**Background**

Small electronics firms still solder through-hole parts by hand, and the joints vary with the operator. They need a desktop soldering robot: a bench machine that brings a hot iron and fed solder wire to each joint. It needs two work places, so that one operator loads one while the iron works at the other.

**Goals**

- Take a panel of 160 x 156 x 1.6 mm at each work place, with parts up to 7 mm deep beneath it. Joints lie at least 5 mm inside its edge.
- Reach every joint from any side, and lift the tip 35 mm clear of the panel.
- Return the tip to within 0.1 mm; travel at 500 mm/s across the panels.
- Carry 10 kg at each work place and 5 kg of tooling at the head.
- Press on a pad with no more than 8 N, even where the panel lies 3 mm high.
- Let the iron be set by hand from upright to 30 degrees without moving its point.
- Feed wire of 0.5 to 1.2 mm from reels up to 60 mm wide with a 19 to 20 mm bore.
- Hold the tip at up to 380 °C and clean it without the operator.

**Constraints**

- Bench space with plugs and cables: 1,000 mm wide, 800 mm deep, 800 mm high. Mass: 75 kg at most.
- Supply: 230 V, 600 W at most; shop air at 0.5 MPa. Flux and solder splashes are normal.
- An emergency stop takes power off the drives within 0.25 s, and the head must not drop.
- Volume: 300 a year. Works cost: about 2,500 euro.
- The maker is a small machine builder with its own assembly and general machining. Regional suppliers offer castings, mouldings, sheet metal, extrusions, turned parts, springs, rubber, circuit boards and coating.

---

**What has to move, and how hard**

A loaded work place weighs about 12 kg: 10 kg of payload and nearly 2 kg of fixture, table, saddle and guide blocks. At 3 m/s² it needs 36 N. The head's carriage comes to about the same: an estimated 7 kg of its own and 5 kg of tooling. Vertically, 2 kg of slide and 5 kg of tooling weigh 69 N. Accelerating them at 5 m/s² adds 35 N, so the lift needs 104 N.

**Two sliding tables under a fixed bridge**

A turntable with two nests is compact. Two panels back to back put their far corners about 175 mm from its centre, where 0.1 mm is only 0.03 degrees of indexing error. It would also swing a panel past the operator's hands. A moving bridge over two fixed nests would drive about 24 kg instead of 12, and would sweep over the place being loaded.

So each work place gets its own table, running front to back, and a fixed bridge carries the iron sideways. The tables' motors stay still under the deck and need no moving cables. A guard with an interlocked door must enclose the hot iron's reach, since the operator's hands load beside it; the tables run out of it and start back only on two-hand buttons. The stroke and depth this takes have to be worked out.

A table's stroke of 305 mm, its 166 mm saddle and two 12 mm end pads give a bed 495 mm long, which leaves depth for plugs at both ends. The tracks lie 300 mm apart. The fixtures sit inward, 240 mm apart, which makes room for the tip cleaner at the left and keeps both panels within the reach of X. X travels 480 mm.

**Belts and steppers for 500 mm/s**

A ball screw of 10 mm lead would have to turn at 3,000 rpm, fast for a stepper; with servos it would break the cost aim. An 18-tooth pulley on a 3 mm pitch belt gives 54 mm a turn, so 556 rpm is enough.

X and both tables use a 1.2 N m stepper. It gives an estimated 90 N up to 300 mm/s and about 45 N at 600, so over 50 N at 500, against 36 N for acceleration and about 10 N of friction. Z has a 1.9 N m motor for 140 N, against 104 N and the same friction. One drive layout serves all four linear axes: two 15 mm profile rails 56 mm apart, with the belt between them.

A full step is 0.27 mm, so the drivers must microstep. With 10 N of friction the motor lags by about 0.012 mm (0.172 mm x 10/140). There are no encoders, again for cost.

**A bridge that is stiff but light**

The beam is a hollow aluminium profile 100 mm high. With a second moment of about 2.9 million mm⁴ over 592 mm, 118 N at its middle bends it about 0.003 mm. The same section in steel would weigh about 10 kg instead of 3.5, and the 75 kg limit counts against that. The columns are bolted outside the base, which leaves 560 mm between them for both tables.

The deck is 6 mm steel, about 12 kg, and gives M5 screws six millimetres of thread.

**Keeping Z under the shelf**

The Z motor with its brake is 114 mm long. Upright on top of the Z cover, which ends at a height of 686 mm, it would reach 800 mm, with nothing to spare. It lies horizontally behind the Z back plate instead. The 2 N m brake holds 233 N at the belt (2 N m / 8.6 mm), against the 69 N that hangs there.

**An iron that turns, tilts and gives**

To approach a joint from any side, the head turns on a 12 mm shaft in two ball bearings. A 0.42 N m stepper drives it 3 to 1 and gives an estimated 0.8 N m. Even 7 N sideways at the tip, 30 mm off the axis, asks for only 0.21 N m.

An iron on the axis would be simpler to control. With its plug it stands 169 mm tall, but the shaft's clamp begins 154 mm above the tip, so the head would grow by about 20 mm. The iron therefore stands ahead of the shaft, and the controller corrects the offset.

A plain tilt hinge 114 mm above the tip would throw the point 57 mm aside at 30 degrees. An arc plate centred on the tip lets the iron tilt about its own point.

A rigid iron could meet a high pad with 140 N or more from Z. The iron instead rides on a small rail with 4 mm of float against a spring, estimated at 4 to 7 N at the tip.

**Wire that must not fold**

The feeder rides on the carriage. Its 16.5 mm roller feeds 52 mm a turn, and a sprung roller presses the wire against it. The outlet guide begins 9 mm below the nip, so little wire is unsupported. A PTFE tube leads to a nozzle aimed at the tip at 36 degrees. Its liner is changed with the wire size, and cones lead the wire in wherever the way narrows.

**What 300 a year allows**

A 10,000 euro casting die would add 33 euro to each robot in the first year. Long members are therefore sawn from extruded profile and milled only where a seat or an opening needs it. Compact pieces are milled from aluminium block, mostly in two set-ups, so most of their features face two opposite sides. Covers, floor and brackets are laser-cut sheet, folded where needed. Shafts, guides and rollers are turned. Fixtures are phenolic laminate, which stands heat and does not conduct.

Motors, rails, belts, bearings, heater, tip, temperature controller, supply, drivers and operating controls are bought.

**Cables, power and stopping**

Six cables pass a drag chain of 45 mm bend radius, nine times the thickest cable. The iron's lead and the wire tube hang in free loops for half a turn each way.

A 350 W supply and a 150 W heater draw about 590 W at 85 % efficiency.

On a stop, the brake closes first, in an estimated 30 ms. The drives lose power after 100 to 180 ms, so Z stays held as long as its belt, clamp and pulley hold. The guard keeps hands from beneath it at work; for a change of tip, a prop from the robot's box stands between deck and slide, a 20 mm square aluminium bar 270 mm long. The tables first go to the front, and the slide stops between the tracks, 274 mm above the deck, so it can fall 4 mm at most.

**Building and reaching it again**

The base frame and deck come first, then the Y units, columns, beam, X, Z and the turning head. The iron's head is built on the bench and clamped to the shaft. Feeder, chain, cleaner and temperature controller follow. The electrics go in on a floor tray, which later draws out 350 mm to the front, still wired, together with the front cover. To change a tip, the nozzle is drawn back; its shoulder brings it back to its aim.

**Check against the brief**

- Panel reach from any side: missed in part. The strokes cover both panels at every angle, but over the left 40 mm of the left panel the cleaner and column bar some angles. At the worst angle the outermost joints are reached about 5 mm short of the buffers. The left column and the cleaner must move 40 mm outward, with a wider base and a longer X.
- Parts beneath: missed only at the panel's two pins, where the fixture's ledge is 8 mm wide for about 13 mm. Elsewhere it is 3 mm wide, since 8 mm would bar joints that lie 5 mm inside the edge, and the parts have 8 mm of room. Whether parts can keep clear of the pins has to be asked of the buyer; if not, thinner pins must stand nearer the edge. Fixed ribs would bar whole rows of parts, so six polyamide supports carry the panel's middle, screwed down between the parts in a choice of 28 holes; the panel's sag has to be tested. Lift above the panel: met, 43 mm.
- Repeatability of 0.1 mm and 500 mm/s under load: to be tested.
- Payloads: to be tested; the estimated motor forces cover them, at 500 mm/s by only about 8 N (54 N against 46 N), so the ramps may have to be gentler there.
- Pad force: 4 mm of float meets the 3 mm; the force is to be tested.
- Tilt: met, 35.5 degrees. The nozzle must first be swung aside.
- Reels: met, 68 mm wide. Feeding all wire sizes, 380 °C at the tip and cleaning by air jet at 0.5 MPa: to be tested.
- Splashes: sheet covers shield the drives of X, Y and Z, but the iron's float rail is open at its sides and may need a shield; to be tested.
- Size: met without the guard, which has only about 60 mm of depth left and may need more; about 890 mm wide (930 with the wider base) with the wire tube at the right end of X, about 690 mm deep with the pendant's plug and the rear cables, to which the mains plug may add some 50 mm, 689 mm high without a reel.
- Mass: 65 kg, or 67 with the wider base, before the guard, for which that leaves 8 kg; an estimate to be weighed. Power: to be tested; the sum above leaves only about 10 W.
- Emergency stop: to be tested.
- Cost: not costed; the parts list, with the guard, has to be priced before release. Belts, steppers without encoders and profile instead of castings serve it.

Weak spots remain. A lost step goes unnoticed until the next homing, so the controller must home before each panel. Belt tension is kept low to spare the motor bearings, so the slack run may go loose under hard acceleration; the limit has to be found under full payload. The full Z stroke is free only between the tracks, and the program must bar the rest elsewhere.

Not yet in the model below:
- Guard, with its interlock and the two-hand buttons: no release without them.
- Prop for the change of tip: to be added to the robot's box.
- Wider base and longer X: also before release; the X belt, drag chain and cables for them have to be worked out.

design.py (build123d, millimetres) builds the pieces and their assembly, and ends with product, the parts list, where each made piece names the folder of its shop programs. Its other words: bodies: what moves as one, the first standing still; joins: how the copies of a body hold; joints: a tree, each at 0 in the pose drawn; stops: copies that meet at the end of a range; loops: pins that close a linkage; couples: gears, screws, belts and cables; springs: their two ends; cables: drawn only; order: each copy with the way it comes from, and how far; show: about six seconds of the product at work; yearly: how many are made in a year; spec: the ratings, loads, sizes and flows of such a product; drives: what moves each axis; tools: tool points with their payload. Part 1 of 5:

FILE: design.py
"""Desktop soldering robot: two Y tables, a bridge with X, Z and R, a floating iron and a wire feeder."""

import math
from collections import defaultdict
from contextlib import contextmanager

from build123d import *


RIGHT, LEFT, BACK, FRONT, UP, DOWN = (1, 0, 0), (-1, 0, 0), (0, 1, 0), (0, -1, 0), (0, 0, 1), (0, 0, -1)
ORIGIN = (0, 0, 0)
BOTH = (-1, 1)
CUT = Mode.SUBTRACT

# Metric fasteners
PITCH = {3: 0.5, 4: 0.7, 5: 0.8, 6: 1, 8: 1.25}
TAP_DRILL = {3: 2.5, 4: 3.3, 5: 4.2, 6: 5, 8: 6.8}
CLEARANCE = {3: 3.4, 4: 4.5, 5: 5.5, 6: 6.6, 8: 9}
COUNTERBORE = {3: (6.5, 3.2), 4: (8, 4.4), 5: (10, 5.4), 6: (11, 6.5), 8: (15, 8.6)}  # diameter, depth
CAP_HEAD = {3: (5.5, 2.5), 4: (7, 3), 5: (8.5, 4), 6: (10, 5), 8: (13, 6)}  # ISO 4762: diameter, key
BUTTON_HEAD = {3: (5.7, 1.65, 2), 4: (7.6, 2.2, 2.5), 5: (9.5, 2.75, 3)}  # ISO 7380: diameter, height, key
SUNK_HEAD = 2.24  # ISO 10642: head diameter over thread diameter
NUT = {3: (5.5, 2.4), 4: (7, 3.2), 5: (8, 4.7), 12: (18, 6)}  # across flats, height
WASHER_4, CLINCH_HOLE = (4.3, 9, 0.8), 4.2
DOWEL, DOWEL_SEAT, DOWEL_DEPTH = (4, 16), 3.98, 12  # ISO 2338: diameter, length
PIN, PIN_SEAT, PIN_OUT = (3, 10), 2.98, 4  # ISO 2338
LEAD_IN = 0.5

# Base
BASE_HALF, BASE_FRONT, BASE_REAR = 280, -280, 283
DECK_Z, DECK_T, DECK_HALF, DECK_FRONT = 120, 6, 263, -222
DECK_UNDER = DECK_Z - DECK_T
BASE_Z, SKIRT_Z, SKIRT_HALF = 20, 39, 272  # the sides step in below the skirt's height
FLOOR_Z, FLOOR_T, FLOOR_HALF = 22, 3, 254  # the floor is a tray: it slides out to the front with the electrics
FLOOR_TOP = FLOOR_Z + FLOOR_T
FLOOR_GROOVE = (FLOOR_HALF + 1, FLOOR_TOP + 0.5)  # its bottom and its top
FLOOR_LINE = [(BASE_FRONT + 2, FLOOR_Z + FLOOR_T / 2), (BASE_REAR - FLOOR_T / 2, FLOOR_Z + FLOOR_T / 2), (BASE_REAR - FLOOR_T / 2, 41)]
FLOOR_SCREWS = [(s * 120, 35) for s in BOTH]  # through the rear panel into the floor's lip
MEMBER_IN, RIM_IN = 250, 268
MEMBER_VOID = ((254, 276), (58, 94))
PROFILE_R, VOID_R = 0.8, 3
DECK_SCREW_X, DECK_SCREW_Y = 256, (-185, -45, 120, 265)
FOOT_X, FOOT_Y, FOOT_D, FOOT_STUD = 262, (-190, 255), 40, 23
BAR, BAR_Y = 20, (-110, 100)  # cross bars
BAR_Z = DECK_UNDER - BAR / 2
SIDE_SCREW_Z = (49, 104)  # the solid bands of the side members
CHEEK_T, CHEEK_REAR, CHEEK_SCREW_Y = 2, -200, -210
CHEEK_X = BASE_HALF + 0.4  # the coated cheeks slide over the side members with play
SHEET = 1.5
CORNER_Y = (BASE_FRONT + SHEET, DECK_FRONT - 0.5)  # a strip closes each corner under its cheek
CORNER_LINE = [(SKIRT_HALF - SHEET / 2, BASE_Z), (SKIRT_HALF - SHEET / 2, SKIRT_Z + SHEET / 2), (CHEEK_X, SKIRT_Z + SHEET / 2)]
SLOPE = 40
REAR_SCREWS = [(s * x, z) for s in BOTH for x, z in ((262, 32), (265, 104))]
HARNESS_Y, HARNESS_Z, HARNESS_D = 209.5, 76, 20  # way from the base into each column
SMALL_BUSH, HARNESS_BUSH = (5, 8), (14, 16)  # cable bushes: bore, hole

# Front controls
FRONT_LINE = [(BASE_FRONT + SHEET / 2, BASE_Z), (BASE_FRONT + SHEET / 2, DECK_Z - SLOPE - 0.3),
              (BASE_FRONT + SLOPE + 0.3, DECK_Z - SHEET / 2), (DECK_FRONT - 0.5, DECK_Z - SHEET / 2)]
CONSOLE = Plane((0, *(sum(p[k] for p in FRONT_LINE[1:3]) / 2 for k in (0, 1))), x_dir=RIGHT, z_dir=(0, -1, 1)).offset(SHEET / 2)
KEYPAD_X, KEYPAD, KEYPAD_T, KEYPAD_WINDOW = -171, (107, 40), 1, (72, 30)
BUTTON_FIRST, BUTTON_PITCH, BUTTON_HOLE = 35, 40, 19.2
BUTTON_X = [BUTTON_FIRST + k * BUTTON_PITCH for k in (0, 1, 2, 3, 5)]
STOP_X, STOP_HOLE = BUTTON_FIRST + 4 * BUTTON_PITCH, 22.3
SOCKET_Z = 34
ROCKER_X, ROCKER_WINDOW = 190, (28, 11)
SERIAL_X, SERIAL_PITCH = -51, 25  # D-sub 9, IEC 60807
JACK_POST = 5
PENDANT_X, PENDANT_PITCH = -174, 33.3  # D-sub 15, IEC 60807

# Rear panel and electrics
INLET_AT, INLET_WINDOW, INLET_PITCH = (210, 70), (27.5, 32), 40  # IEC 60320 C14
FAN_AT, FAN_PITCH, FAN_T = (0, 80), 50, 25
REGULATOR_AT, REGULATOR_PITCH = (-215, 95), 28
GLAND_AT, SIGNAL_GLAND_AT, GLAND_HOLE = (-90, 70), (-60, 76), 12.3
MOTION_AT, MOTION_HOLES = (-120, -125), (218, 90)
DRIVER_AT, DRIVER_HOLES = [(x, y) for y in (0, 90) for x in (-165, -35, 95)], 112
SUPPLY_AT, SUPPLY_HOLES = (0, 193), (150, 50)
BOARD_AT, BOARD, BOARD_T, BOARD_LIFT = (105, -125), (130, 80), 1.6, 10
BOARD_HOLES = [(s * 60, t * 35) for s in BOTH for t in BOTH] + [(2, 12), (13, -35)]
BOARD_POSTS = [(BOARD_AT[0] + x, BOARD_AT[1] + y) for x, y in BOARD_HOLES]
TERMINAL_PITCH, TERMINAL_H = 5.08, 10
BOARD_TERMINALS = {"drivers 1": (-14, 32), "drivers 2": (12, 32), "drivers 3": (38, 32), "brake": (-43.5, -32), "stop": (-25, -32), "logic": (-9, -32),
                   "enable": (-43.5, 32), "supply": (44, -32)}
MODULE_AT, MODULE_HOLES = (205, 0), 84
VALVE_AT, VALVE_HOLES = (-215, 180), 36
EARTH_AT, PANEL_EARTH_AT, COVER_EARTH_AT = (200, 170), (180, 48), (215, 58)
DECK_EARTH_AT = (195, 150)  # under the right Y bed
TERMINAL_T, STUD_FLANGE, CASE_FLANGE = 0.8, 1, 2
CORD_Z, CORD_TIES, TIE_EYE = 82, (-70, 20, 110), 5.1
LOCK_WASHER = (4.3, 8, 0.5)  # DIN 6798

# One belt drive serves X, Y and Z. Its x runs along the travel, its z starts on the motor's face
WALL, SEAT, CHANNEL, GAUGE = 6, 11, 18.5, 28
RAIL_15 = dict(width=15, height=10, waist=12.6, pitch=40)  # miniature profile rail 15
BLOCK_15 = dict(top=16, gap=4, width=32, length=42.1, steel=26.7, holes=(20, 25), deep=4)
RAIL_12 = dict(width=12, height=8, waist=10, pitch=25)  # miniature profile rail 12
BLOCK_12 = dict(top=13, gap=3, width=27, length=34.7, steel=21.7, holes=(15, 20), deep=3.5)
RAIL_SINK = 4.5
SHOULDER, RAIL_GROOVE = SEAT + 1, (GAUGE - RAIL_15["width"] / 2, 44.2)  # both seats are milled in one set-up; each rail lies against the inner shoulder
BLOCK_TOP = SEAT + BLOCK_15["top"]
BELT_PITCH, BELT_W, BELT_BACK, BELT_LAND, TEETH = 3, 15, 0.8, 0.38, 18  # HTD 3M
LEAD = TEETH * BELT_PITCH
PITCH_R = LEAD / (2 * math.pi)
WHEEL_LOW, WHEEL_H, FLANGE_D, GROOVE_D = 8, 18, 21, 2.2
HUB_SCREW_Z = 5
IDLER_SLIDE, IDLER_TOP, BIG_WASHER_T = 6, 22.5, 1
TENSION_BAR, TENSION_NUT, JACK_Z = (12, 8), (-15, 6), -4  # a jack screw draws the idler's nut along the slot, to 37 N in each run, on Z to 25 N
NEMA_23 = dict(side=56.4, length=56, holes=47.14, pilot=38.1, shaft=8, reach=21)
NEMA_17 = dict(side=42.3, length=40, holes=31, pilot=22, shaft=5, reach=24)
PILOT_PLAY = 0.2
CLAMP_HALF, CLAMP_Y, CLAMP_LOW = 10.5, (-4, 17.5), 9
CLAMP_SCREWS = [(0, 1.5), (-7, 14.5), (7, 14.5)]
SLIT_W, SLIT_TOP, COMB_D = 3, 24.7, 1.9
SLIT_Y = (PITCH_R - BELT_LAND + 0.03, PITCH_R - BELT_LAND + 0.03 + SLIT_W)
BELT_Z, BELT_SQUEEZE, KEY_WAY = WHEEL_LOW + WHEEL_H / 2, 0.15, 7  # a set screw, tightened to 0.2 N m, and a plate press the belt's teeth into the comb
JAW_Y = PITCH_R + BELT_BACK - BELT_SQUEEZE
SENSOR_Y, SENSOR_HOLES, SENSOR_FOOT, SENSOR_LEAD = 39, 16, 3.5, 5
FLAG_T, FLAG_LOW, FLAG_Z, FLAG_HOLES = 1, 17.5, 30, (7, 14)
FLAG_REACH, FLAG_TAIL = 6, 8  # the vane cuts the light 6 before the buffer, and still does with the buffer squeezed
BUFFER_D, BUFFER_L = 8, 12
BUFFER_PAD = (30, 7)  # width and height of the buffers of X and Y: rubber of 80 Shore A, bonded to the end plates

# Y units
TRACK_X, TRACK_HALF = 150, 60
Y_ENDS, Y_END_T = (-226, 269), 6
Y_WALL_IN, Y_WALL_TOP, Y_FLOOR = 45, 25.5, 8
Y_BED_SCREWS = [(u, s * 52.5) for u in (-170, 22, 214) for s in BOTH]
Y_END_SCREWS = [(s * 49, 18) for s in BOTH]
Y_COVER_Z, Y_COVER_T, Y_COVER_SCREW = 34.5, 3, 54
Y_RAIL, Y_RAIL_AT, Y_IDLER, Y_MOTOR, Y_BLOCKS = 440, 22, -178, 245, 45  # belt 900-3M
Y_SENSOR, Y_DOWELS = -214, [(-200, 40), (200, 40)]
Y_ANCHOR, ANCHOR_HALF, ANCHOR_SCREWS = Y_IDLER - 20.5, 16, 20  # takes the jack screw's pull under the deck
Y_POSE = -121
Y_SADDLE_HALF, Y_SADDLE_T, Y_SADDLE_WALL, Y_SADDLE_TOP = 83, 6, (63, 74), 41
Y_RANGE = (Y_ENDS[0] + BUFFER_L + Y_SADDLE_HALF - Y_POSE, Y_ENDS[1] - BUFFER_L - Y_SADDLE_HALF - Y_POSE)
TABLE, TABLE_GRID, TABLE_SCREWS = (150, 190, 8), 40, (137, 120)
TABLE_Z = DECK_UNDER + Y_SADDLE_TOP
FIXTURE, FIXTURE_SHIFT = (200, 200, 15), (20, -40)
FIXTURE_SINK, FIXTURE_HOLES = 12, (TABLE_GRID / 2, TABLE_GRID)  # under the panel
RELIEF, RELIEF_CUTS = 8, [((-77, 77), (-70, 75)), ((-64, 49), (-75, 0)), ((61, 77), (-75, 0))]  # room for the parts under the panel; the ledge round it is wider at the panel's pins
SUPPORT_HOLES, SUPPORT_STUD = [(x, y) for x in range(-60, 61, 20) for y in (-24, -8, 8, 24)], 5
SUPPORTS = [(x, y) for x in (-40, 0, 40) for y in (-24, 24)]  # they stand between the parts of the panel in hand
TABLE_PIN_Y, PANEL_PINS = 60, [(-70, -74), (55, -74)]  # a panel that is turned round finds no pin
FIXTURE_SEAT, FIXTURE_SLOT, FIXTURE_SLOT_R = 3.05, 6, 1.25  # a hole and a slot slip over the table's pins
FIXTURE_EYES, FIXTURE_NOTCH = ((-70, -90, 6.6), (70, -90, 6.6), (30, -90, 4.5)), (14, 5)
PANEL, PANEL_PITCH = (160, 156, 1.6), (30, 16)
PANEL_Z = TABLE_Z + TABLE[2] + FIXTURE[2]

# Bridge
COLUMN_W, COLUMN_Y = 32, (145, 240)
COLUMN_WALL, COLUMN_VOIDS, COLUMN_SCREW_Y = 4, ((163, 184), (200, 219)), (154.5, 229.5)
COLUMN_DOWELS, COLUMN_DOWEL_DEPTH, DOWEL_SLOT = [(192, z) for z in SIDE_SCREW_Z], 6, 8  # a hole and a slot take them
BEAM_Z, BEAM_HALF, BEAM_END_T, BEAM_FRONT = (475, 575), 302, 10, 146
BEAM_FACE, BEAM_AXIS_Z, BEAM_LIP = 183, 522, 6
BEAM_WALL, BEAM_FLOOR, BEAM_LUMP = 4, 6, 12
BEAM_SCREW_X, BEAM_SCREW_Y, BEAM_DOWEL, BEAM_WAY_X = 288, (192, 229), (297, 192), 291.5
BEAM_END_SCREWS = [(177.5, 483), (177.5, 561), (234, 569)]
BEAM_WINDOW = (60, 60, 4.5)  # in the rear wall, for the motor
BEAM_MOUTH = ((-140, 214), (60, 24, 4.5))  # the cables leave for the chain here
X_LEAD_Y = 192
BEAM_COVER_Z, BEAM_COVER_T, BEAM_COVER_TAB = (485, 559), 3, (279, 569)
BEAM_COVER_SCREW_Z = (BEAM_AXIS_Z - 16, BEAM_AXIS_Z + 16)
X_RAIL, X_IDLER, X_MOTOR, X_BLOCKS = 600, -282.5, 268, 35  # belt 1155-3M
X_POSE = -200
X_SADDLE, X_SADDLE_T, WING, WING_TOP = (50, 45), 8, (20, 7), 43
WING_SCREWS = [(u, s * (X_SADDLE[1] - WING[1] / 2)) for u in (-13, 0, 13) for s in BOTH]
X_REACH = BEAM_HALF - BUFFER_L - X_SADDLE[0]
X_RANGE = (-X_REACH - X_POSE, X_REACH - X_POSE)
X_SENSOR, X_FLAG_POST, X_FLAG_Z, X_FLAG_HOLES, X_FLAG = 266, 20, 590, 20, (60, 13.5)

# Z unit; its x points up from the height of the X guide
Z_FACE = BEAM_FACE - WING_TOP
Z_PLATE, Z_HALF = (-124, 158), 50.5
Z_RAIL, Z_RAIL_AT, Z_IDLER, Z_MOTOR, Z_BLOCKS, Z_SENSOR = 240, 6, -105.5, 106, 42, 146  # belt 477-3M
Z_MOTOR_L = 76
Z_POSE, Z_DROP = 34, 79
SLIDER, SLIDER_HALF, SLIDER_T, SLIDER_NOTCH = (-154, 91), 48, 8, (66, -8)
Z_RANGE = (-Z_DROP, Z_PLATE[1] - BUFFER_L - SLIDER[1] - Z_POSE)
Z_STOP, Z_STOP_SCREWS, Z_STOP_BUFFER = (24, 10, 14), (-12, -20), 9
Z_STOP_AT = Z_POSE - Z_DROP - CLAMP_HALF - BUFFER_L
Z_GUARD_T, Z_GUARD_TAB = 2, (10, 10)  # the tab takes the jack screw: half its width, its reach
Z_SERVICE = -62  # with Z here, a key reaches the back plate's screws through the slider
Z_WAY = ((148, 158), (-38, -22))  # cable notch, too low for a finger
Z_CAP_T, Z_CAP_SCREW = 6, 45
Z_COVER_Z, Z_COVER_DEPTH, Z_COVER_R, Z_COVER_SCREWS = (396, 686), 98, 13.5, (-110, 8, 108)
Z_COVER_LINE = [(-Z_HALF - SHEET / 2, 0), (-Z_HALF - SHEET / 2, SHEET / 2 - Z_COVER_DEPTH),
                (Z_HALF + SHEET / 2, SHEET / 2 - Z_COVER_DEPTH), (Z_HALF + SHEET / 2, 0)]
TIE_MOUNT_Z, TIE_SLANT = 642, -39

# Drag chain
LINK, LINK_H, LINK_W, LINK_SIDE, LINKS = 28, 23, 36, 4, 18
CHAIN_Y, CHAIN_R, LINK_BEND = 218, 45.3, (-2, 38)
CHAIN_FIXED, CHAIN_MOVING = -71, -155
CHAIN_LOW = BEAM_Z[1] + LINK_H / 2 + 0.2
CHAIN_HIGH = CHAIN_LOW + 2 * CHAIN_R
CHAIN_TAB, CHAIN_FLOOR, CHAIN_SCREWS = (14, 32), 3, [(23, -7), (23, 7)]
BRACKET_T, BRACKET_LOW, BRACKET_X = 3, 600, (31, 134)  # chain bracket, x from the carriage's middle
SHELF_Z = CHAIN_HIGH - LINK_H / 2 - 0.2
SHELF_NECK, SHELF_X, SHELF_Y = 62, (11, 34), (196, 238)
BRACKET_LINE = [(Z_FACE + BRACKET_T / 2, BRACKET_LOW), (Z_FACE + BRACKET_T / 2, SHELF_Z - BRACKET_T / 2), (SHELF_Y[1], SHELF_Z - BRACKET_T / 2)]
BRACKET_SCREWS = [(41, 610), (41, 644)]

# R unit; its origin is the housing's underside on the shaft's axis
R_AT = (X_POSE, 66, 402)
R_BACK = Z_FACE - BLOCK_TOP - SLIDER_T - R_AT[1]
R_HOUSING, R_HOUSING_FRONT, R_HOUSING_SINK, R_SHOULDER_D = (50, 34), -18, 19, 21
R_HOUSING_SCREWS = [(s * 18.5, z) for s in BOTH for z in (8, 26)]
R_BEARING, R_INNER_RING, R_BALL = (12, 24, 6), 15.8, 3.2  # 6901
R_SEAT, R_LOOSE_SEAT = 23.99, 24.01  # M7 for the upper bearing; H7 for the lower, which slides under the wave washer
WAVE_WASHER, WAVE_GAP = (19.5, 23.6, 0.25), 1.5
R_VANE_Z, R_VANE_T, R_VANE_R, R_SWITCH_POST = 48, 1, (11, 19), 15
R_THREAD = (48, 57)  # M12 x 1
R_JOURNAL = 12.005  # k5 in the bearings
COLLAR = ((-18, 19), (-10, 12), (-48, -30))
COLLAR_PINCH, COLLAR_SCREWS = (12.5, -39), [(-12, -43.5), (-12, -34.5)]
CLAMP_SLIT = 1.5
R_SHAFT = [(11, -47.5), (11.98, -47), (11.98, COLLAR[2][1]), (15, COLLAR[2][1]), (15, 0), (R_JOURNAL, 0), (R_JOURNAL, R_HOUSING[1]), (12, R_HOUSING[1] + 1),
           (12, R_THREAD[1] - 0.7), (10.6, R_THREAD[1]), (7.98, R_THREAD[1]), (7.98, 69.5), (7, 70)]
R_FLAT_L, R_FLAT, R_VANE_FLAT, R_HEAD_FLAT = 12, (3.5, 58), (5, 46), (5, -45)  # from the axis, and where they begin
R_SPACER = [(15, R_BEARING[2]), (15, R_HOUSING[1] - R_BEARING[2])]  # between the inner rings: the nut's force passes no ball
R_SLEEVE = [(15, R_HOUSING[1]), (15, R_HOUSING[1] + 2), (19, R_HOUSING[1] + 4), (19, R_VANE_Z)]
R_SLEEVE_BORE = 12.1
R_PITCH, R_BELT_W, R_CENTRES, R_MOTOR_TURN = 2, 9, 30.3, 30  # belt 146-2GT, 3 to 1
R_WHEEL, R_PINION = dict(teeth=60, flange=42, hub=25, bore=8), dict(teeth=20, flange=16, hub=16, bore=5)
R_HUB, R_WHEEL_H = 7, 12
R_BELT_Z = R_THREAD[1] + R_HUB + R_WHEEL_H / 2
R_MOTOR_AT = (R_CENTRES * math.cos(math.radians(R_MOTOR_TURN)), R_CENTRES * math.sin(math.radians(R_MOTOR_TURN)), 87)
R_ANGLE, R_ANGLE_X, R_ANGLE_SCREWS, R_ANGLE_SLIDE = (50, 30, 5), (-34, 48), [(-28, 67), (41, 67)], 3  # it slides to tension the belt

# Soldering head; its origin is the point of the tip. The iron stands ahead of the shaft, so near that the strokes cover both panels at every R
TIP_AT = (-210, 38, 200)
ARC_T, ARC_R, ARC_SPAN = 8, (89, 133), (-10, 45)
ARC_FACE = R_AT[1] + COLLAR[1][1] - TIP_AT[1]
ARC_BACK = ARC_FACE + ARC_T
ARC_LUG = (12, R_AT[2] + COLLAR[2][1] - TIP_AT[2])
ARC_SLOT_R, ARC_SLOT_W, ARC_SLOT_SPAN = 114, 4.1, (-5, 40)
TICK_ANGLES, TICK_R, TICK_W, TICK_DEPTH = range(10, ARC_SPAN[1], 5), (127, 131), 1, 0.3
ARC_HOLES = [(122, 32.5), (122, 41.5), (100, 32.5), (100, 41.5)]  # radius, angle
FLOAT_T, FLOAT_HALF, FLOAT_Z, FLOAT_LUG = 6, 14, (90, 142), 4
FLOAT_FACE = ARC_FACE - FLOAT_T
FLOAT_SCREWS = [(s * 9, math.sqrt(ARC_SLOT_R**2 - 9**2)) for s in BOTH]
TILT_MARGIN = math.degrees(math.asin(FLOAT_SCREWS[1][0] / ARC_SLOT_R) - (ARC_SLOT_W - 4) / 2 / ARC_SLOT_R)
TILT_RANGE = (round(ARC_SLOT_SPAN[0] + TILT_MARGIN, 2), round(ARC_SLOT_SPAN[1] - TILT_MARGIN, 2))
FLOAT_RAIL, FLOAT_RAIL_Z, FLOAT_BLOCK_Z, FLOAT_TRAVEL = 45, 119, 120, 4
FLOAT_CAP_T, FLOAT_CAP_SCREW, FLOAT_SINK = 7, 9, 3
HOLDER_T, HOLDER_HALF = 8, 17
HOLDER_BACK = FLOAT_FACE - BLOCK_12["top"]
HOLDER_FACE = HOLDER_BACK - HOLDER_T
HOLDER_Z = (FLOAT_Z[0] + FLOAT_LUG, FLOAT_Z[1] - FLOAT_TRAVEL)
SPRING_D, SPRING_POCKET, FLOAT_POCKETS = 5, 5.5, (10, 2)
FLOAT_SPRING = sum(FLOAT_POCKETS) + FLOAT_TRAVEL
IRON_D, IRON_CLAMP_H, IRON_CLAMP_EAR, IRON_PINCH_X = 20, 15, -24, -17.5
IRON_CLAMP_SCREWS = [(s * 12.5, HOLDER_Z[0] + 6) for s in BOTH]
HANDLE_Z, HANDLE_FLANGE = (76, 143), 77.5
HANDLE = [(22, HANDLE_Z[0]), (23, HANDLE_Z[0] + 0.5), (23, HANDLE_FLANGE), (19.96, HANDLE_FLANGE), (19.96, HANDLE_Z[1] - 0.5), (19, HANDLE_Z[1])]
HANDLE_BORES = [(10, HANDLE_Z[0], 88), (9, *HANDLE_Z), (14.5, 130, HANDLE_Z[1]), (16, 132.5, HANDLE_Z[1])]  # M10 x 1 for the heater, M16 x 1.5 for the socket
SOCKET_H, SOCKET_TAIL, PLUG_AXIS, PLUG_NOSE = 4, 11.5, 15.5, 32  # M12, IEC 61076-2-111; the elbow leads the cable out under the Z cover
RING_D, RING_NECK, RING_EAR, RING_PINCH_X = 26, 25, (-22, 6), -18  # the nozzle's collar swings round the handle
ARM_END, ARM_HALF, ARM_H = 42, 5, 8
ROD_SCREW_L = 5  # the arm and this screw's low head pass the arc plate at every swing, so that the iron floats
TIP_SEAT, TIP_FLOOR, TIP_TOP, HEATER_TOP = 12.5, 14, 34, 36
TIP = [(1.6, 0), (4.8, 10), (4.8, TIP_SEAT), (6.4, TIP_SEAT), (6.4, TIP_TOP)]
TIP_BORES = [(4.05, TIP_FLOOR, TIP_TOP)]
SLEEVE = [(7, 11), (8.4, 12), (8.4, 37), (13, 40), (13, 50.5), (12, 51)]  # its nut is knurled
SLEEVE_BORES = [(5, 11, TIP_SEAT), (6.6, TIP_SEAT, 51), (9, 40.5, 51), (10, 42.5, 51)]  # M10 x 1
NOZZLE_ANGLE, POST_Z, NOZZLE_LINK = 36, 40, 20
POST_X = POST_Z / math.tan(math.radians(NOZZLE_ANGLE))
ROD_X = POST_X - NOZZLE_LINK
ROD = [(4.4, 34), (5, 34.3), (5, 113.7), (4.4, 114)]
POST_SPIGOT, POST_EYE, POST_L, EYE_D = 7, 14, 25, 5.05
POST = [(5.2, 0), (5.96, 0.4), (5.96, POST_SPIGOT), (10, POST_SPIGOT), (10, POST_L - 0.5), (9, POST_L)]
SWING_STOP = round(math.degrees(math.acos((FLOAT_HALF + ROD[1][0] / 2) / ROD_X)), 2)
LINK_BAR = (7, 5, 9)  # nozzle link: beyond, below and above its eyes
NOZZLE_Z, FITTING_H = (46, 82), 16.7
NOZZLE_SHOULDER = math.hypot(POST_X, POST_Z) + POST[3][0] / 2  # it butts on its post: drawn back to change the tip, the nozzle returns to its aim
NOZZLE = [(4.4, NOZZLE_Z[0]), (4.98, NOZZLE_Z[0] + 0.3), (4.98, NOZZLE_SHOULDER), (10, NOZZLE_SHOULDER), (10, NOZZLE_Z[1] - 0.3), (9.4, NOZZLE_Z[1])]
NOZZLE_BORES = [(3, NOZZLE_Z[0], 52), (2.5, NOZZLE_Z[0], 53), (1.6, NOZZLE_Z[0], 64), (1.5, *NOZZLE_Z),
                (4.2, 75.3, NOZZLE_Z[1]), (5, 76.6, NOZZLE_Z[1])]  # M3 for the needle, M5 for the fitting
FUNNEL, NOZZLE_MOUTH, NEEDLE_BORE, NEEDLE_MOUTH = 60, 3.9, 1.4, 2.4  # wherever the wire's way narrows, a cone leads its end on
TUBE_D, TUBE_DEPTH, LINER_D = 4, 14.5, 2  # the tube ends in its fittings, its liner passes through them
LINER_SEAT = NOZZLE_BORES[4][1] - (NOZZLE_MOUTH - LINER_D) / 2 / math.tan(math.radians(FUNNEL / 2))

# Wire feeder; its origin lies on the plate's front, in the body's right face, at the height of the rollers
FEEDER_AT = (-85, 99, 533)
FEEDER_PLATE = ((-61, 31), (0, 6), (-76, 135))
FEEDER_POSTS = [(x, z) for x in (-43, 8) for z in (79, 115)]
FEEDER_EYES = [(-56, 130), (25, 130)]
FEEDER_POST = Z_FACE - FEEDER_AT[1] - FEEDER_PLATE[1][1]
BODY_T, BODY_DEPTH, BODY_Z = 8, 50, (-67, 59)
LEDGE_X, LEDGE_Y, LEDGES = 19, -37, ((-34, -20), (35, 59))
BODY_SCREW_Z, COVER_SCREW_Z, COVER_POST_X = (-50, 45), (9, 24), -56
ROLLER_D, ROLLER_Y, WIRE_X = 16.5, -22, 11
WIRE_LIFT = 0.45  # the guides lie on the middle of wires from 0.5 to 1.2 that rest on the drive roller
WIRE_Y, PINCH_Y = ROLLER_Y - ROLLER_D / 2 - WIRE_LIFT, ROLLER_Y - ROLLER_D
WIRE_EYE, WIRE_EYE_Y, EYE_NUT = (WIRE_X, 12.5), (-27, 9), (7, 2.5)  # a light sensor tells that the wire has run out
ROLLER = [(12, 1), (13, 1.5), (13, 7), (15, 8), (ROLLER_D, 8), (ROLLER_D, 14)]
ROLLER_BORES, ROLLER_SCREW = [(5.02, 1, 14)], 4.5
PINCH = [(15.9, 8), (ROLLER_D, 8.3), (ROLLER_D, 13.7), (15.9, 14)]
PINCH_BEARING, PINCH_INNER_RING, PINCH_BALL = (3, 10, 4), 5.2, 1.8  # 623
PINCH_BORES = [(PINCH_BEARING[1] - 0.01, 8, 14)]
PIVOT_Z, LEVER_T, LEVER_PLAY, LEVER_R, LEVER_TAIL = 25, 5.8, 0.1, 4.5, ((-45, -39), 47)
LEVER_OPEN = math.degrees(math.atan((LEDGE_Y - LEVER_TAIL[0][1]) / (LEVER_TAIL[1] - PIVOT_Z)))
LEVER_SPRING_AT, LEVER_POCKET = (3.5, 41), 18
LEVER_SPRING = LEVER_POCKET + LEDGE_Y - LEVER_TAIL[0][1]
INLET_GUIDE = [(3, 15), (5.96, 21), (5.96, LEDGES[1][1]), (9, LEDGES[1][1]), (9, 62.5), (8, 63)]
INLET_BORES, INLET_POINT = [(1.6, 15, 28), (3, 28, 63)], 118
OUTLET_Z = -46
OUTLET_GUIDE = [(9.4, OUTLET_Z), (10, OUTLET_Z + 0.3), (10, LEDGES[0][0]), (5.96, LEDGES[0][0]), (5.96, -12), (4.6, -9)]
OUTLET_BORES, OUTLET_MOUTH = [(2, OUTLET_Z, -24), (1.6, -24, -9), (4.2, OUTLET_Z, -39.5), (5, OUTLET_Z, -41)], 3.6  # M5 for the fitting
THIN = 1
COVER_LINE = [(-BODY_DEPTH - THIN / 2, LEDGES[0][0]), (-BODY_DEPTH - THIN / 2, BODY_Z[1] + 1.5), (-0.5, BODY_Z[1] + 1.5)]
COVER_SLIT, COVER_NOTCH, COVER_KNOB, COVER_EYE, COVER_WAY = 17, (-27, 10, 6), (-27, -22), (-15, -26), (-54, -8)
TRAY_X = 3
TRAY_LINE = [(-BODY_DEPTH - THIN / 2, LEDGES[0][0] - 0.5), (-BODY_DEPTH - THIN / 2, BODY_Z[0] - 2), (-THIN / 2, BODY_Z[0] - 2), (-THIN / 2, -46)]
TRAY_SCREWS = [(-50, -55), (-22, -55)]
SPINDLE_AT, SPINDLE_D, SPINDLE_L = (-8, 113), 18, 88  # for reels to 68 wide with a bore of 19 to 20
SPINDLE = [(24, 0), (24, 5.5), (23, 6), (SPINDLE_D - 0.05, 6), (SPINDLE_D - 0.05, SPINDLE_L - 1), (SPINDLE_D - 2, SPINDLE_L)]
SPINDLE_BORES = [(5, 0, 12), (4.2, 0, 14.5)]
KEEPER_D, KEEPER_L, KEEPER_Z, FELT_T = 28, 9, 77, 3  # pushed up to the reel and locked, its felt drags on the reel's flange
KEEPER = [(KEEPER_D, 0), (KEEPER_D, KEEPER_L - 1), (KEEPER_D - 2, KEEPER_L)]
KEEPER_BORES, THUMB_SCREW = [(SPINDLE_D, 0, KEEPER_L)], 8

# Tip cleaner; its origin is the middle of its front edge on the deck
CLEANER_AT, CLEANER = (-257, -33, DECK_Z), (50, 113, 96)
CLEANER_FRONT, CLEANER_HOOD, CLEANER_SILL = 85, 25, 55
CLEANER_LINE = [(SHEET / 2, CLEANER_FRONT), (SHEET / 2, SHEET / 2), (CLEANER[1] - SHEET / 2, SHEET / 2),
                (CLEANER[1] - SHEET / 2, CLEANER[2] - SHEET / 2), (CLEANER[1] - CLEANER_HOOD, CLEANER[2] - SHEET / 2)]
CLEANER_SCREWS = [(12, 25), (12, 70)]
CLEANER_FRONT_SCREWS, CLEANER_REAR_SCREWS = [(-17, 28), (-6, 28)], [(-9, 61), (-9, 75)]  # they close the seats for a brush and a splash plate
JET_BLOCK, JET_Z, JET_SCREWS = ((-13, 13), (-16, 0), (56, 78)), 64, [(-8.5, 64), (8.5, 64)]
JET_RELIEF = (3.9, -1.5, 0)
JET = [(3.9, -5.5), (5, -5), (5, JET_RELIEF[1]), JET_RELIEF[:2], (JET_RELIEF[0], 0), (7, 0), (7, 10), (4, 28)]
JET_BORES = [(2, -5.5, 28)]
AIR_HOLE = (-243, -85)

# Temperature controller
CONTROLLER, CONTROLLER_FRONT, CONTROLLER_Z = (112, 160, 200), 118, 372
HANGER_T, HANGER_Y, HANGER_Z = 4, (124, 272), (380, 472)
HANGER_SCREW_Z, CONTROLLER_SCREW_Y = (395, 458), (133, 260)
CONTROLLER_AT = (-BASE_HALF - COLUMN_W - HANGER_T - CONTROLLER[0] / 2, CONTROLLER_FRONT, CONTROLLER_Z)


# Modelling helpers: each works in the BuildPart that is open


def facing(at, out):
    return Plane(at, z_dir=out).location


def grid(pitch_x, pitch_y, z=0, at=(0, 0)):
    return [(at[0] + i * pitch_x / 2, at[1] + j * pitch_y / 2, z) for i in (BOTH if pitch_x else (0,)) for j in (BOTH if pitch_y else (0,))]


def level(points, z):
    return [(x, y, z) for x, y in points]


def upright(points, y):
    return [(x, y, z) for x, z in points]


def sideways(points, x):
    return [(x, y, z) for y, z in points]


def span(half):
    return (-half, half)


def block(xs, ys, zs, mode=Mode.ADD, r=0, about=Axis.Z):
    with BuildPart(mode=Mode.PRIVATE) as bar:
        with Locations(tuple(sum(v) / 2 for v in (xs, ys, zs))):
            Box(*(abs(v[1] - v[0]) for v in (xs, ys, zs)))
        if r:
            fillet(bar.edges().filter_by(about), r)
    add(bar.part, mode=mode)


def boss(points, out, d, height, mode=Mode.ADD):
    with Locations(*[facing(p, out) for p in points]):
        Cylinder(d / 2, height, align=(Align.CENTER, Align.CENTER, Align.MIN), mode=mode)


def drill(points, out, d, depth, lead_in=0):
    """Holes sunk into the face that looks toward out."""
    with Locations(*[facing(p, out) for p in points]):
        Cylinder(d / 2, depth, align=(Align.CENTER, Align.CENTER, Align.MAX), mode=CUT)
        if lead_in:
            Cone(d / 2, d / 2 + lead_in, lead_in, align=(Align.CENTER, Align.CENTER, Align.MAX), mode=CUT)


def tap(points, out, m, depth, blind=False):
    drill(points, out, m, depth)
    if blind:
        drill(points, out, TAP_DRILL[m], depth + 3 * PITCH[m])


def counterbore(points, out, m, depth, sink=None):
    drill(points, out, CLEARANCE[m], depth)
    drill(points, out, COUNTERBORE[m][0], sink or COUNTERBORE[m][1])


def countersink(points, out, m, depth):
    drill(points, out, CLEARANCE[m], depth, (SUNK_HEAD * m - CLEARANCE[m]) / 2)


def dowel_hole(points, out, d, depth):
    """Blind and reamed; the drill goes deeper than the reamer."""
    drill(points, out, d, depth, LEAD_IN)
    drill(points, out, round(d - 0.2, 1), depth + 1.5)


def hexagon(at, out, flats, height, mode=Mode.ADD):
    with BuildSketch(Plane(at, z_dir=out), mode=Mode.PRIVATE) as section:
        RegularPolygon(flats / 2, 6, major_radius=False)
    extrude(section.sketch, amount=height, dir=out, mode=mode)


def prism(plane, outline, length, r=0, mode=Mode.ADD):
    """A polygon drawn out along its plane's normal; a third number of a corner is its radius."""
    with BuildSketch(plane, mode=Mode.PRIVATE) as section:
        with BuildLine():
            Polyline(*[p[:2] for p in outline], close=True)
        make_face()
        for x, y, *own in outline:
            if radius := (own[0] if own else r):
                fillet(section.vertices().sort_by_distance((x, y, 0))[0], radius)
    extrude(section.sketch, amount=length, dir=plane.z_dir, mode=mode)


def folded(plane, line, t, r, length):
    """Sheet of thickness t along a middle line, bent to the inner radius r at each corner."""
    points = [Vector(*p) for p in line]
    ways = [(b - a).normalized() for a, b in zip(points, points[1:])]
    sides = {1: [], -1: []}
    for k, point in enumerate(points):
        before, after = ways[max(k - 1, 0)], ways[min(k, len(ways) - 1)]
        mitre = Vector(-before.Y - after.Y, before.X + after.X) / (1 + before.dot(after))
        turn = before.cross(after).Z
        for side, corners in sides.items():
            corner = point + mitre * (side * t / 2)
            corners.append((corner.X, corner.Y, 0 if abs(turn) < 1e-6 else r if turn * side > 0 else r + t))
    prism(plane, sides[-1] + sides[1][::-1], length)


def turned(outline, bores=()):
    """A round piece along z: outline as (diameter, z), bores as (diameter, from, to)."""
    with BuildSketch(Plane.XZ, mode=Mode.PRIVATE) as section:
        Polygon((0, outline[0][1]), *[(d / 2, z) for d, z in outline], (0, outline[-1][1]), align=None)
    revolve(section.sketch, Axis.Z)
    for d, low, high in bores:
        drill([(0, 0, high)], UP, d, high - low)


def funnel(z, mouth, bore, angle):
    """A cone that narrows from mouth at height z down to bore."""
    with Locations((0, 0, z)):
        Cone(bore / 2, mouth / 2, (mouth - bore) / 2 / math.tan(math.radians(angle / 2)), align=(Align.CENTER, Align.CENTER, Align.MAX), mode=CUT)


def polar(radius, angle):
    """A point of the arc plate, at an angle from the upright."""
    return (radius * math.sin(math.radians(angle)), radius * math.cos(math.radians(angle)))


def rail_holes(rail, length):
    count = int((length - 10) // rail["pitch"]) + 1
    return [(k - (count - 1) / 2) * rail["pitch"] for k in range(count)]


def rail_screws(length, at, z):
    return [(at + u, s * GAUGE, z) for s in BOTH for u in rail_holes(RAIL_15, length)]


def block_screws(apart, z):
    return [p for u, v, _ in grid(2 * apart, 2 * GAUGE) for p in grid(*BLOCK_15["holes"], z, (u, v))]


def motor_screws(motor, z, at=(0, 0)):
    return grid(motor["holes"], motor["holes"], z, at)


def idler_slot(at, width, top, depth):
    block((at[0] - IDLER_SLIDE / 2 - width / 2, at[0] + IDLER_SLIDE / 2 + width / 2), (at[1] - width / 2, at[1] + width / 2),
          (top - depth, top), CUT, width / 2 - 0.25)


def rail_seats(ends, rail, rail_at):
    for s in BOTH:
        block(ends, [s * v for v in RAIL_GROOVE], (SEAT, SHOULDER), CUT)
    tap(rail_screws(rail, rail_at, SEAT), UP, 3, SEAT)


def drive_seats(idler, motor):
    """Motor and idler holes of a wall that carries a belt drive."""
    tap(motor_screws(NEMA_23, SEAT, (motor, 0)), UP, 5, SEAT)
    drill([(motor, 0, SHOULDER)], UP, NEMA_23["pilot"] + PILOT_PLAY, SHOULDER)
    idler_slot((idler, 0), CLEARANCE[5], WALL, WALL)


def saddle_holes(apart, thickness):
    top = BLOCK_TOP + thickness
    counterbore(block_screws(apart, top) + level(CLAMP_SCREWS, top), UP, 3, thickness)


# Base

TRACKS = [Plane((s * TRACK_X, 0, DECK_UNDER), x_dir=BACK, z_dir=UP) for s in BOTH]
DECK_SCREWS = [(s * DECK_SCREW_X, y) for s in BOTH for y in DECK_SCREW_Y]
BAR_SCREWS = [(s * TRACK_X, y) for s in BOTH for y in BAR_Y]
FEET = [(s * FOOT_X, y) for s in BOTH for y in FOOT_Y]
COLUMN_SCREWS = [(y, z) for y in COLUMN_SCREW_Y for z in SIDE_SCREW_Z]
CHEEK_SCREWS = [(CHEEK_SCREW_Y, z) for z in SIDE_SCREW_Z]
HANGER_SCREWS = [(y, z) for y in COLUMN_SCREW_Y for z in HANGER_SCREW_Z]
CONTROLLER_SCREWS = [(y, z) for y in CONTROLLER_SCREW_Y for z in HANGER_SCREW_Z]
MEMBER_SECTION = [(MEMBER_IN, BASE_Z), (SKIRT_HALF, BASE_Z), (SKIRT_HALF, SKIRT_Z), (BASE_HALF, SKIRT_Z),
                  (BASE_HALF, DECK_Z), (RIM_IN, DECK_Z), (RIM_IN, DECK_UNDER), (MEMBER_IN, DECK_UNDER),
                  (MEMBER_IN, FLOOR_GROOVE[1]), FLOOR_GROOVE, (FLOOR_GROOVE[0], FLOOR_Z), (MEMBER_IN, FLOOR_Z)]


def on_tracks(points):
    return [tuple(track.from_local_coords(p)) for track in TRACKS for p in points]


def make_right_member():
    width = BASE_HALF - MEMBER_IN
    with BuildPart() as member:
        prism(Plane.XZ.offset(-BASE_REAR), MEMBER_SECTION, BASE_REAR - DECK_FRONT, PROFILE_R)
        block(MEMBER_VOID[0], (DECK_FRONT, BASE_REAR), MEMBER_VOID[1], CUT, VOID_R, Axis.Y)
        tap([(DECK_SCREW_X, y, DECK_UNDER) for y in DECK_SCREW_Y], UP, 4, 9, blind=True)
        tap([(FOOT_X, y, BASE_Z) for y in FOOT_Y], DOWN, 8, FOOT_STUD + 2, blind=True)
        tap(sideways(COLUMN_SCREWS, BASE_HALF), RIGHT, 8, 19, blind=True)
        dowel_hole(sideways(COLUMN_DOWELS, BASE_HALF), RIGHT, DOWEL_SEAT, DOWEL_DEPTH)
        tap(sideways(CHEEK_SCREWS, BASE_HALF), RIGHT, 4, 10, blind=True)
        tap([(x, BASE_REAR, z) for x, z in REAR_SCREWS if x > 0], BACK, 4, 10, blind=True)
        counterbore([(BASE_HALF, y, BAR_Z) for y in BAR_Y], RIGHT, 6, width)
        drill([(BASE_HALF, HARNESS_Y, HARNESS_Z)], RIGHT, HARNESS_D, width)
    return member.part


def make_left_member():
    with BuildPart() as member:
        add(mirror(make_right_member(), Plane.YZ, mode=Mode.PRIVATE))
    return member.part


def make_cross_bar():
    with BuildPart() as bar:
        block(span(MEMBER_IN), span(BAR / 2), span(BAR / 2))
        for s in BOTH:
            tap([(s * MEMBER_IN, 0, 0)], (s, 0, 0), 6, 19, blind=True)
        drill(grid(2 * TRACK_X, 0, BAR / 2), UP, CLEARANCE[5], BAR)
    return bar.part


def make_deck():
    with BuildPart() as deck:
        block(span(DECK_HALF), (DECK_FRONT, BASE_REAR), (DECK_UNDER, DECK_Z), r=2)
        countersink(level(DECK_SCREWS, DECK_Z), UP, 4, DECK_T)
        tap(level(BAR_SCREWS, DECK_Z) + on_tracks(level(Y_BED_SCREWS, DECK_T) + motor_screws(NEMA_23, DECK_T, (Y_MOTOR, 0))), UP, 5, DECK_T)
        drill(on_tracks([(Y_MOTOR, 0, DECK_T)]), UP, NEMA_23["pilot"] + 2 * PILOT_PLAY, DECK_T)
        drill(on_tracks([(Y_SENSOR, -SENSOR_Y, DECK_T)]) + [(*AIR_HOLE, DECK_Z)], UP, SMALL_BUSH[1], DECK_T)
        with BuildSketch(Plane.XY.offset(DECK_Z)):  # the idlers slide here to tension the belts
            with Locations(*[(s * TRACK_X, Y_IDLER) for s in BOTH]):
                SlotCenterToCenter(IDLER_SLIDE, DECK_T, rotation=90)
        extrude(amount=-DECK_T, mode=CUT)
        tap([(CLEANER_AT[0] + x, CLEANER_AT[1] + y, DECK_Z) for x, y in CLEANER_SCREWS] + [(*DECK_EARTH_AT, DECK_Z)], UP, 4, DECK_T)
        tap(on_tracks(grid(0, ANCHOR_SCREWS, DECK_T, (Y_ANCHOR - TENSION_BAR[1] / 2, 0))), UP, 4, DECK_T)
        drill(on_tracks(level(Y_DOWELS, DECK_T)), UP, DOWEL_SEAT, DECK_T, LEAD_IN)
    return deck.part


def make_floor():
    half, lip = SKIRT_HALF - SHEET - 0.5, FLOOR_LINE[2][1]
    with BuildPart() as floor:
        folded(Plane.YZ.offset(-half), FLOOR_LINE, FLOOR_T, FLOOR_T, 2 * half)
        for s in BOTH:  # its edges run in the members' grooves, its lip between the members
            block((s * FLOOR_HALF, s * half), (CORNER_Y[1], BASE_REAR), (FLOOR_Z, lip), CUT)
            block((s * (MEMBER_IN - 1), s * half), (BASE_REAR - 3 * FLOOR_T, BASE_REAR), (FLOOR_Z, lip), CUT)
        tap(upright(FLOOR_SCREWS, BASE_REAR), BACK, 4, FLOOR_T)
        drill(grid(*SUPPLY_HOLES, FLOOR_TOP, SUPPLY_AT), UP, CLEARANCE[4], FLOOR_T)
        tap(grid(*MOTION_HOLES, FLOOR_TOP, MOTION_AT) + grid(0, MODULE_HOLES, FLOOR_TOP, MODULE_AT) + grid(0, VALVE_HOLES, FLOOR_TOP, VALVE_AT)
            + level(BOARD_POSTS, FLOOR_TOP), UP, 3, FLOOR_T)
        tap([p for at in DRIVER_AT for p in grid(DRIVER_HOLES, 0, FLOOR_TOP, at)] + [(*EARTH_AT, FLOOR_TOP)], UP, 4, FLOOR_T)
        with BuildSketch(Plane.XY.offset(FLOOR_TOP)):  # air intake
            with Locations((0, DECK_FRONT)):
                with GridLocations(20, 0, 15, 1):
                    SlotOverall(40, 5, rotation=90)
        extrude(amount=-FLOOR_T, mode=CUT)
    return floor.part


def d_sub_outline(pitch, play=0):
    """The shell of a D-sub socket whose screws are pitch apart."""
    long, high = pitch / 2 - 3.8 + play, 4.2 + play
    return [(1.5 - long, -high), (long - 1.5, -high), (long, high), (-long, high)]


def make_front_cover():
    half = CHEEK_X + CHEEK_T
    face = Plane.XZ.offset(-BASE_FRONT - SHEET)
    with BuildPart() as cover:
        folded(Plane.YZ.offset(-half), FRONT_LINE, SHEET, SHEET, 2 * half)
        for s in BOTH:
            block((s * SKIRT_HALF, s * half), (BASE_FRONT, BASE_FRONT + SHEET), (BASE_Z, SKIRT_Z), CUT)
        with BuildSketch(CONSOLE):
            with Locations((KEYPAD_X, 0)):
                RectangleRounded(*KEYPAD_WINDOW, 2)
            with Locations(*[(x, 0) for x in BUTTON_X]):
                Circle(BUTTON_HOLE / 2)
            with Locations((STOP_X, 0)):
                Circle(STOP_HOLE / 2)
        extrude(amount=-SHEET, mode=CUT)
        with BuildSketch(face):
            with Locations((ROCKER_X, SOCKET_Z)):
                Rectangle(*ROCKER_WINDOW)
        extrude(amount=SHEET, mode=CUT)
        for x, pitch in ((SERIAL_X, SERIAL_PITCH), (PENDANT_X, PENDANT_PITCH)):
            prism(face, [(x + u, SOCKET_Z + v) for u, v in d_sub_outline(pitch, 0.4)], SHEET, 2.4, CUT)
            drill([(x + s * pitch / 2, BASE_FRONT, SOCKET_Z) for s in BOTH], FRONT, 3.2, SHEET)
    return cover.part


def make_cheek():
    inside, top = BASE_FRONT + SHEET, DECK_Z - SHEET
    knee = FRONT_LINE[1][1] - SHEET / 2 * math.tan(math.pi / 8)
    with BuildPart() as cheek:
        prism(Plane.YZ, [(inside, SKIRT_Z), (CHEEK_REAR, SKIRT_Z, 2), (CHEEK_REAR, top, 2), (inside + top - knee, top, SHEET), (inside, knee, SHEET)], CHEEK_T)
        drill(sideways(CHEEK_SCREWS, CHEEK_T), RIGHT, CLEARANCE[4], CHEEK_T)
    return cheek.part


def make_corner_strip():
    long = CORNER_Y[1] - CORNER_Y[0]
    with BuildPart() as strip:
        folded(Plane.XZ.offset(-long / 2), CORNER_LINE, SHEET, SHEET, long)
    return strip.part


def make_rear_panel():
    face = Plane.XZ.offset(-BASE_REAR - SHEET)
    half = [(SKIRT_HALF, BASE_Z), (SKIRT_HALF, SKIRT_Z), (BASE_HALF, SKIRT_Z), (BASE_HALF, DECK_Z)]
    with BuildPart() as panel:
        prism(face, half + [(-x, z) for x, z in half[::-1]], SHEET, 1)
        holes = [p[:2] for p in grid(FAN_PITCH, FAN_PITCH, 0, FAN_AT) + grid(REGULATOR_PITCH, 0, 0, REGULATOR_AT)]
        drill(upright(REAR_SCREWS + FLOOR_SCREWS + holes + [PANEL_EARTH_AT], BASE_REAR), FRONT, CLEARANCE[4], SHEET)
        drill(upright([p[:2] for p in grid(INLET_PITCH, 0, 0, INLET_AT)], BASE_REAR), FRONT, CLEARANCE[3], SHEET)
        drill(upright([GLAND_AT, SIGNAL_GLAND_AT], BASE_REAR), FRONT, GLAND_HOLE, SHEET)
        drill(upright([REGULATOR_AT], BASE_REAR), FRONT, 14, SHEET)
        with BuildSketch(face):
            with Locations(INLET_AT):
                RectangleRounded(*INLET_WINDOW, 2)
            for k, length in enumerate((30, 46, 54, 56, 54, 46, 30)):  # fan grille
                with Locations((FAN_AT[0], FAN_AT[1] + 7 * (k - 3))):
                    SlotOverall(length, 4)
        extrude(amount=SHEET, mode=CUT)
    return panel.part


# Pieces that the belt drives share


def make_belt_clamp():
    with BuildPart() as clamp:
        block(span(CLAMP_HALF), CLAMP_Y, (CLAMP_LOW, BLOCK_TOP))
        drill([(k * BELT_PITCH, PITCH_R - 0.5, CLAMP_LOW) for k in range(-3, 4)], DOWN, COMB_D, SLIT_TOP - CLAMP_LOW)  # these take the belt's teeth
        block(span(CLAMP_HALF), SLIT_Y, (CLAMP_LOW, SLIT_TOP), CUT)
        tap(level(CLAMP_SCREWS, BLOCK_TOP), UP, 3, 9, blind=True)
        tap([(0, CLAMP_Y[1], BELT_Z)], BACK, 4, CLAMP_Y[1] - SLIT_Y[1])
    return clamp.part


def make_belt_jaw():
    with BuildPart() as jaw:
        block(span(CLAMP_HALF), (JAW_Y, JAW_Y + SHEET), (BELT_Z - BELT_W / 2, BELT_Z + BELT_W / 2), r=1, about=Axis.Y)
    return jaw.part

def make_idler_nut():
    wide, thick = TENSION_BAR
    with BuildPart() as nut:
        block(TENSION_NUT, span(wide / 2), (-thick, 0))
        tap([ORIGIN], UP, 5, thick)
        tap([(TENSION_NUT[0], 0, JACK_Z)], LEFT, 3, 9, blind=True)
    return nut.part


def make_jack_anchor():
    high, thick = TENSION_BAR
    with BuildPart() as anchor:
        block((-thick, 0), span(ANCHOR_HALF), (-high, 0))
        drill([(0, 0, JACK_Z)], RIGHT, CLEARANCE[3], thick)
        drill(grid(0, ANCHOR_SCREWS, 0, (-thick / 2, 0)), UP, CLEARANCE[4], high)
    return anchor.part


FLAG_LINE = [(FLAG_T / 2, -FLAG_HOLES[1] - 4), (FLAG_T / 2, 0), (FLAG_REACH, 0)]


def make_home_flag():
    with BuildPart() as flag:
        folded(Plane.XY.offset(FLAG_LOW), FLAG_LINE, FLAG_T, FLAG_T, FLAG_Z + 3.5 - FLAG_LOW)
        block((0, 2 * FLAG_T), (FLAG_LINE[0][1], FLAG_T), (FLAG_LOW, FLAG_Z - 4.5), CUT)
        block((-FLAG_TAIL, 2 * FLAG_T), span(FLAG_T / 2), (FLAG_LOW, FLAG_Z - 6))
        drill([(FLAG_T, -v, FLAG_Z) for v in FLAG_HOLES], RIGHT, CLEARANCE[3], FLAG_T)
    return flag.part


# Y units


def y_bed_profile():
    half = [(CHANNEL, Y_FLOOR), (CHANNEL, SHOULDER), (Y_WALL_IN, SHOULDER), (Y_WALL_IN, Y_WALL_TOP), (TRACK_HALF, Y_WALL_TOP), (TRACK_HALF, WALL)]
    with BuildPart() as profile:
        prism(Plane.YZ.offset(Y_ENDS[0]), half + [(-v, w) for v, w in half[::-1]], Y_ENDS[1] - Y_ENDS[0], PROFILE_R)
    return profile.part


def make_y_bed():
    pad = SEAT - WALL
    with BuildPart() as bed:
        add(y_bed_profile())
        rail_seats(Y_ENDS, Y_RAIL, Y_RAIL_AT)
        drill([(*Y_DOWELS[0], SEAT)], UP, DOWEL[0], pad, LEAD_IN)
        idler_slot(Y_DOWELS[1], DOWEL[0], SEAT, pad)
        drill([(Y_POSE, TRACK_HALF, BELT_Z)], BACK, KEY_WAY, TRACK_HALF - Y_WALL_IN)  # for the key of the belt clamp
        tap(grid(SENSOR_HOLES, 0, SEAT, (Y_SENSOR, -SENSOR_Y)), UP, 3, pad)
        drill([(Y_SENSOR, -SENSOR_Y, SEAT)], UP, SENSOR_LEAD + 0.5, pad)
        counterbore(level(Y_BED_SCREWS, Y_WALL_TOP), UP, 5, Y_WALL_TOP - WALL)
        drill([(Y_MOTOR, 0, Y_FLOOR)], UP, FLANGE_D + 4, Y_FLOOR - WALL)
        idler_slot((Y_IDLER, 0), FLANGE_D + 4, Y_FLOOR, Y_FLOOR - WALL)
        for u, out in zip(Y_ENDS, (LEFT, RIGHT)):
            tap(sideways(Y_END_SCREWS, u), out, 4, 12, blind=True)
    return bed.part


def make_y_end_plate():
    with BuildPart() as plate:
        block((0, Y_END_T), span(TRACK_HALF), (WALL, Y_COVER_Z))
        drill(sideways(Y_END_SCREWS, Y_END_T), RIGHT, CLEARANCE[4], Y_END_T)
        tap(grid(0, 2 * Y_COVER_SCREW, Y_COVER_Z, (Y_END_T / 2, 0)), UP, 3, 7, blind=True)
    return plate.part


def make_buffer_pad():
    with BuildPart() as pad:
        block(span(BUFFER_L / 2), *[span(size / 2) for size in BUFFER_PAD])
    return pad.part


Y_COVER_SCREWS = [(u, s * Y_COVER_SCREW) for u in (Y_ENDS[0] - Y_END_T / 2, Y_ENDS[1] + Y_END_T / 2) for s in BOTH]


def make_y_cover():
    with BuildPart() as cover:
        block((Y_ENDS[0] - Y_END_T - 1, Y_ENDS[1] + Y_END_T + 1), span(TRACK_HALF), (Y_COVER_Z, Y_COVER_Z + Y_COVER_T), r=1)
        drill(level(Y_COVER_SCREWS, Y_COVER_Z + Y_COVER_T), UP, CLEARANCE[3], Y_COVER_T)
    return cover.part


def y_saddle_profile(stock=0):
    """With stock on the faces for the blocks and the table."""
    top = BLOCK_TOP + Y_SADDLE_T
    inside, outside = Y_SADDLE_WALL
    half = [(inside, top, PROFILE_R), *[(v, w, stock) for v, w in ((inside, Y_SADDLE_TOP + stock), (outside, Y_SADDLE_TOP + stock), (outside, BLOCK_TOP - stock))]]
    with BuildPart() as profile:
        prism(Plane.YZ.offset(-Y_SADDLE_HALF), half + [(-v, w, r) for v, w, r in half[::-1]], 2 * Y_SADDLE_HALF)
    return profile.part


def make_y_saddle():
    with BuildPart() as saddle:
        add(y_saddle_profile())
        saddle_holes(Y_BLOCKS, Y_SADDLE_T)
        tap(grid(*TABLE_SCREWS[::-1], Y_SADDLE_TOP), UP, 4, Y_SADDLE_TOP - BLOCK_TOP)
        tap([(-Y_SADDLE_HALF, v - SENSOR_Y, FLAG_Z) for v in FLAG_HOLES], LEFT, 3, 7, blind=True)
    return saddle.part


def make_table():
    with BuildPart() as table:
        block(span(TABLE[0] / 2), span(TABLE[1] / 2), (0, TABLE[2]), r=2)
        with Locations((0, 0, TABLE[2])):
            with GridLocations(TABLE_GRID, TABLE_GRID, 4, 5):
                Hole(2)  # M4
        counterbore(grid(*TABLE_SCREWS, TABLE[2]), UP, 4, TABLE[2])
        drill(grid(0, 2 * TABLE_PIN_Y, TABLE[2]), UP, PIN_SEAT, TABLE[2])
    return table.part


def make_fixture():
    width, depth, top = FIXTURE
    floor = top - PANEL[2] - RELIEF
    with BuildPart() as fixture:
        block(span(width / 2), span(depth / 2), (0, top), r=2)
        block(span(PANEL[0] / 2 + 0.2), span(PANEL[1] / 2 + 0.2), (top - PANEL[2], top), CUT, 3.5)
        for xs, ys in RELIEF_CUTS:
            block(xs, ys, (floor, top), CUT, 3.5)
        tap(level(SUPPORT_HOLES, floor), UP, 3, floor)
        with BuildSketch(Plane.XY.offset(top)):  # finger notches
            with GridLocations(width, 0, 2, 1):
                SlotCenterToCenter(width - PANEL[0], FIXTURE_NOTCH[0])
        extrude(amount=-FIXTURE_NOTCH[1], mode=CUT)
        counterbore([p for x in FIXTURE_HOLES for p in grid(2 * x, 2 * TABLE_GRID, top)], UP, 4, top, FIXTURE_SINK)
        drill([(-shift, -TABLE_PIN_Y, floor) for shift in FIXTURE_SHIFT], UP, FIXTURE_SEAT, floor)
        with BuildSketch():
            with Locations(*[(-shift, TABLE_PIN_Y) for shift in FIXTURE_SHIFT]):
                RectangleRounded(FIXTURE_SEAT, FIXTURE_SLOT, FIXTURE_SLOT_R)
        extrude(amount=floor, mode=CUT)
        drill(level(PANEL_PINS, top), UP, PIN_SEAT, top)
        for x, y, d in FIXTURE_EYES:
            drill([(x, y, top)], UP, d, top)
    return fixture.part
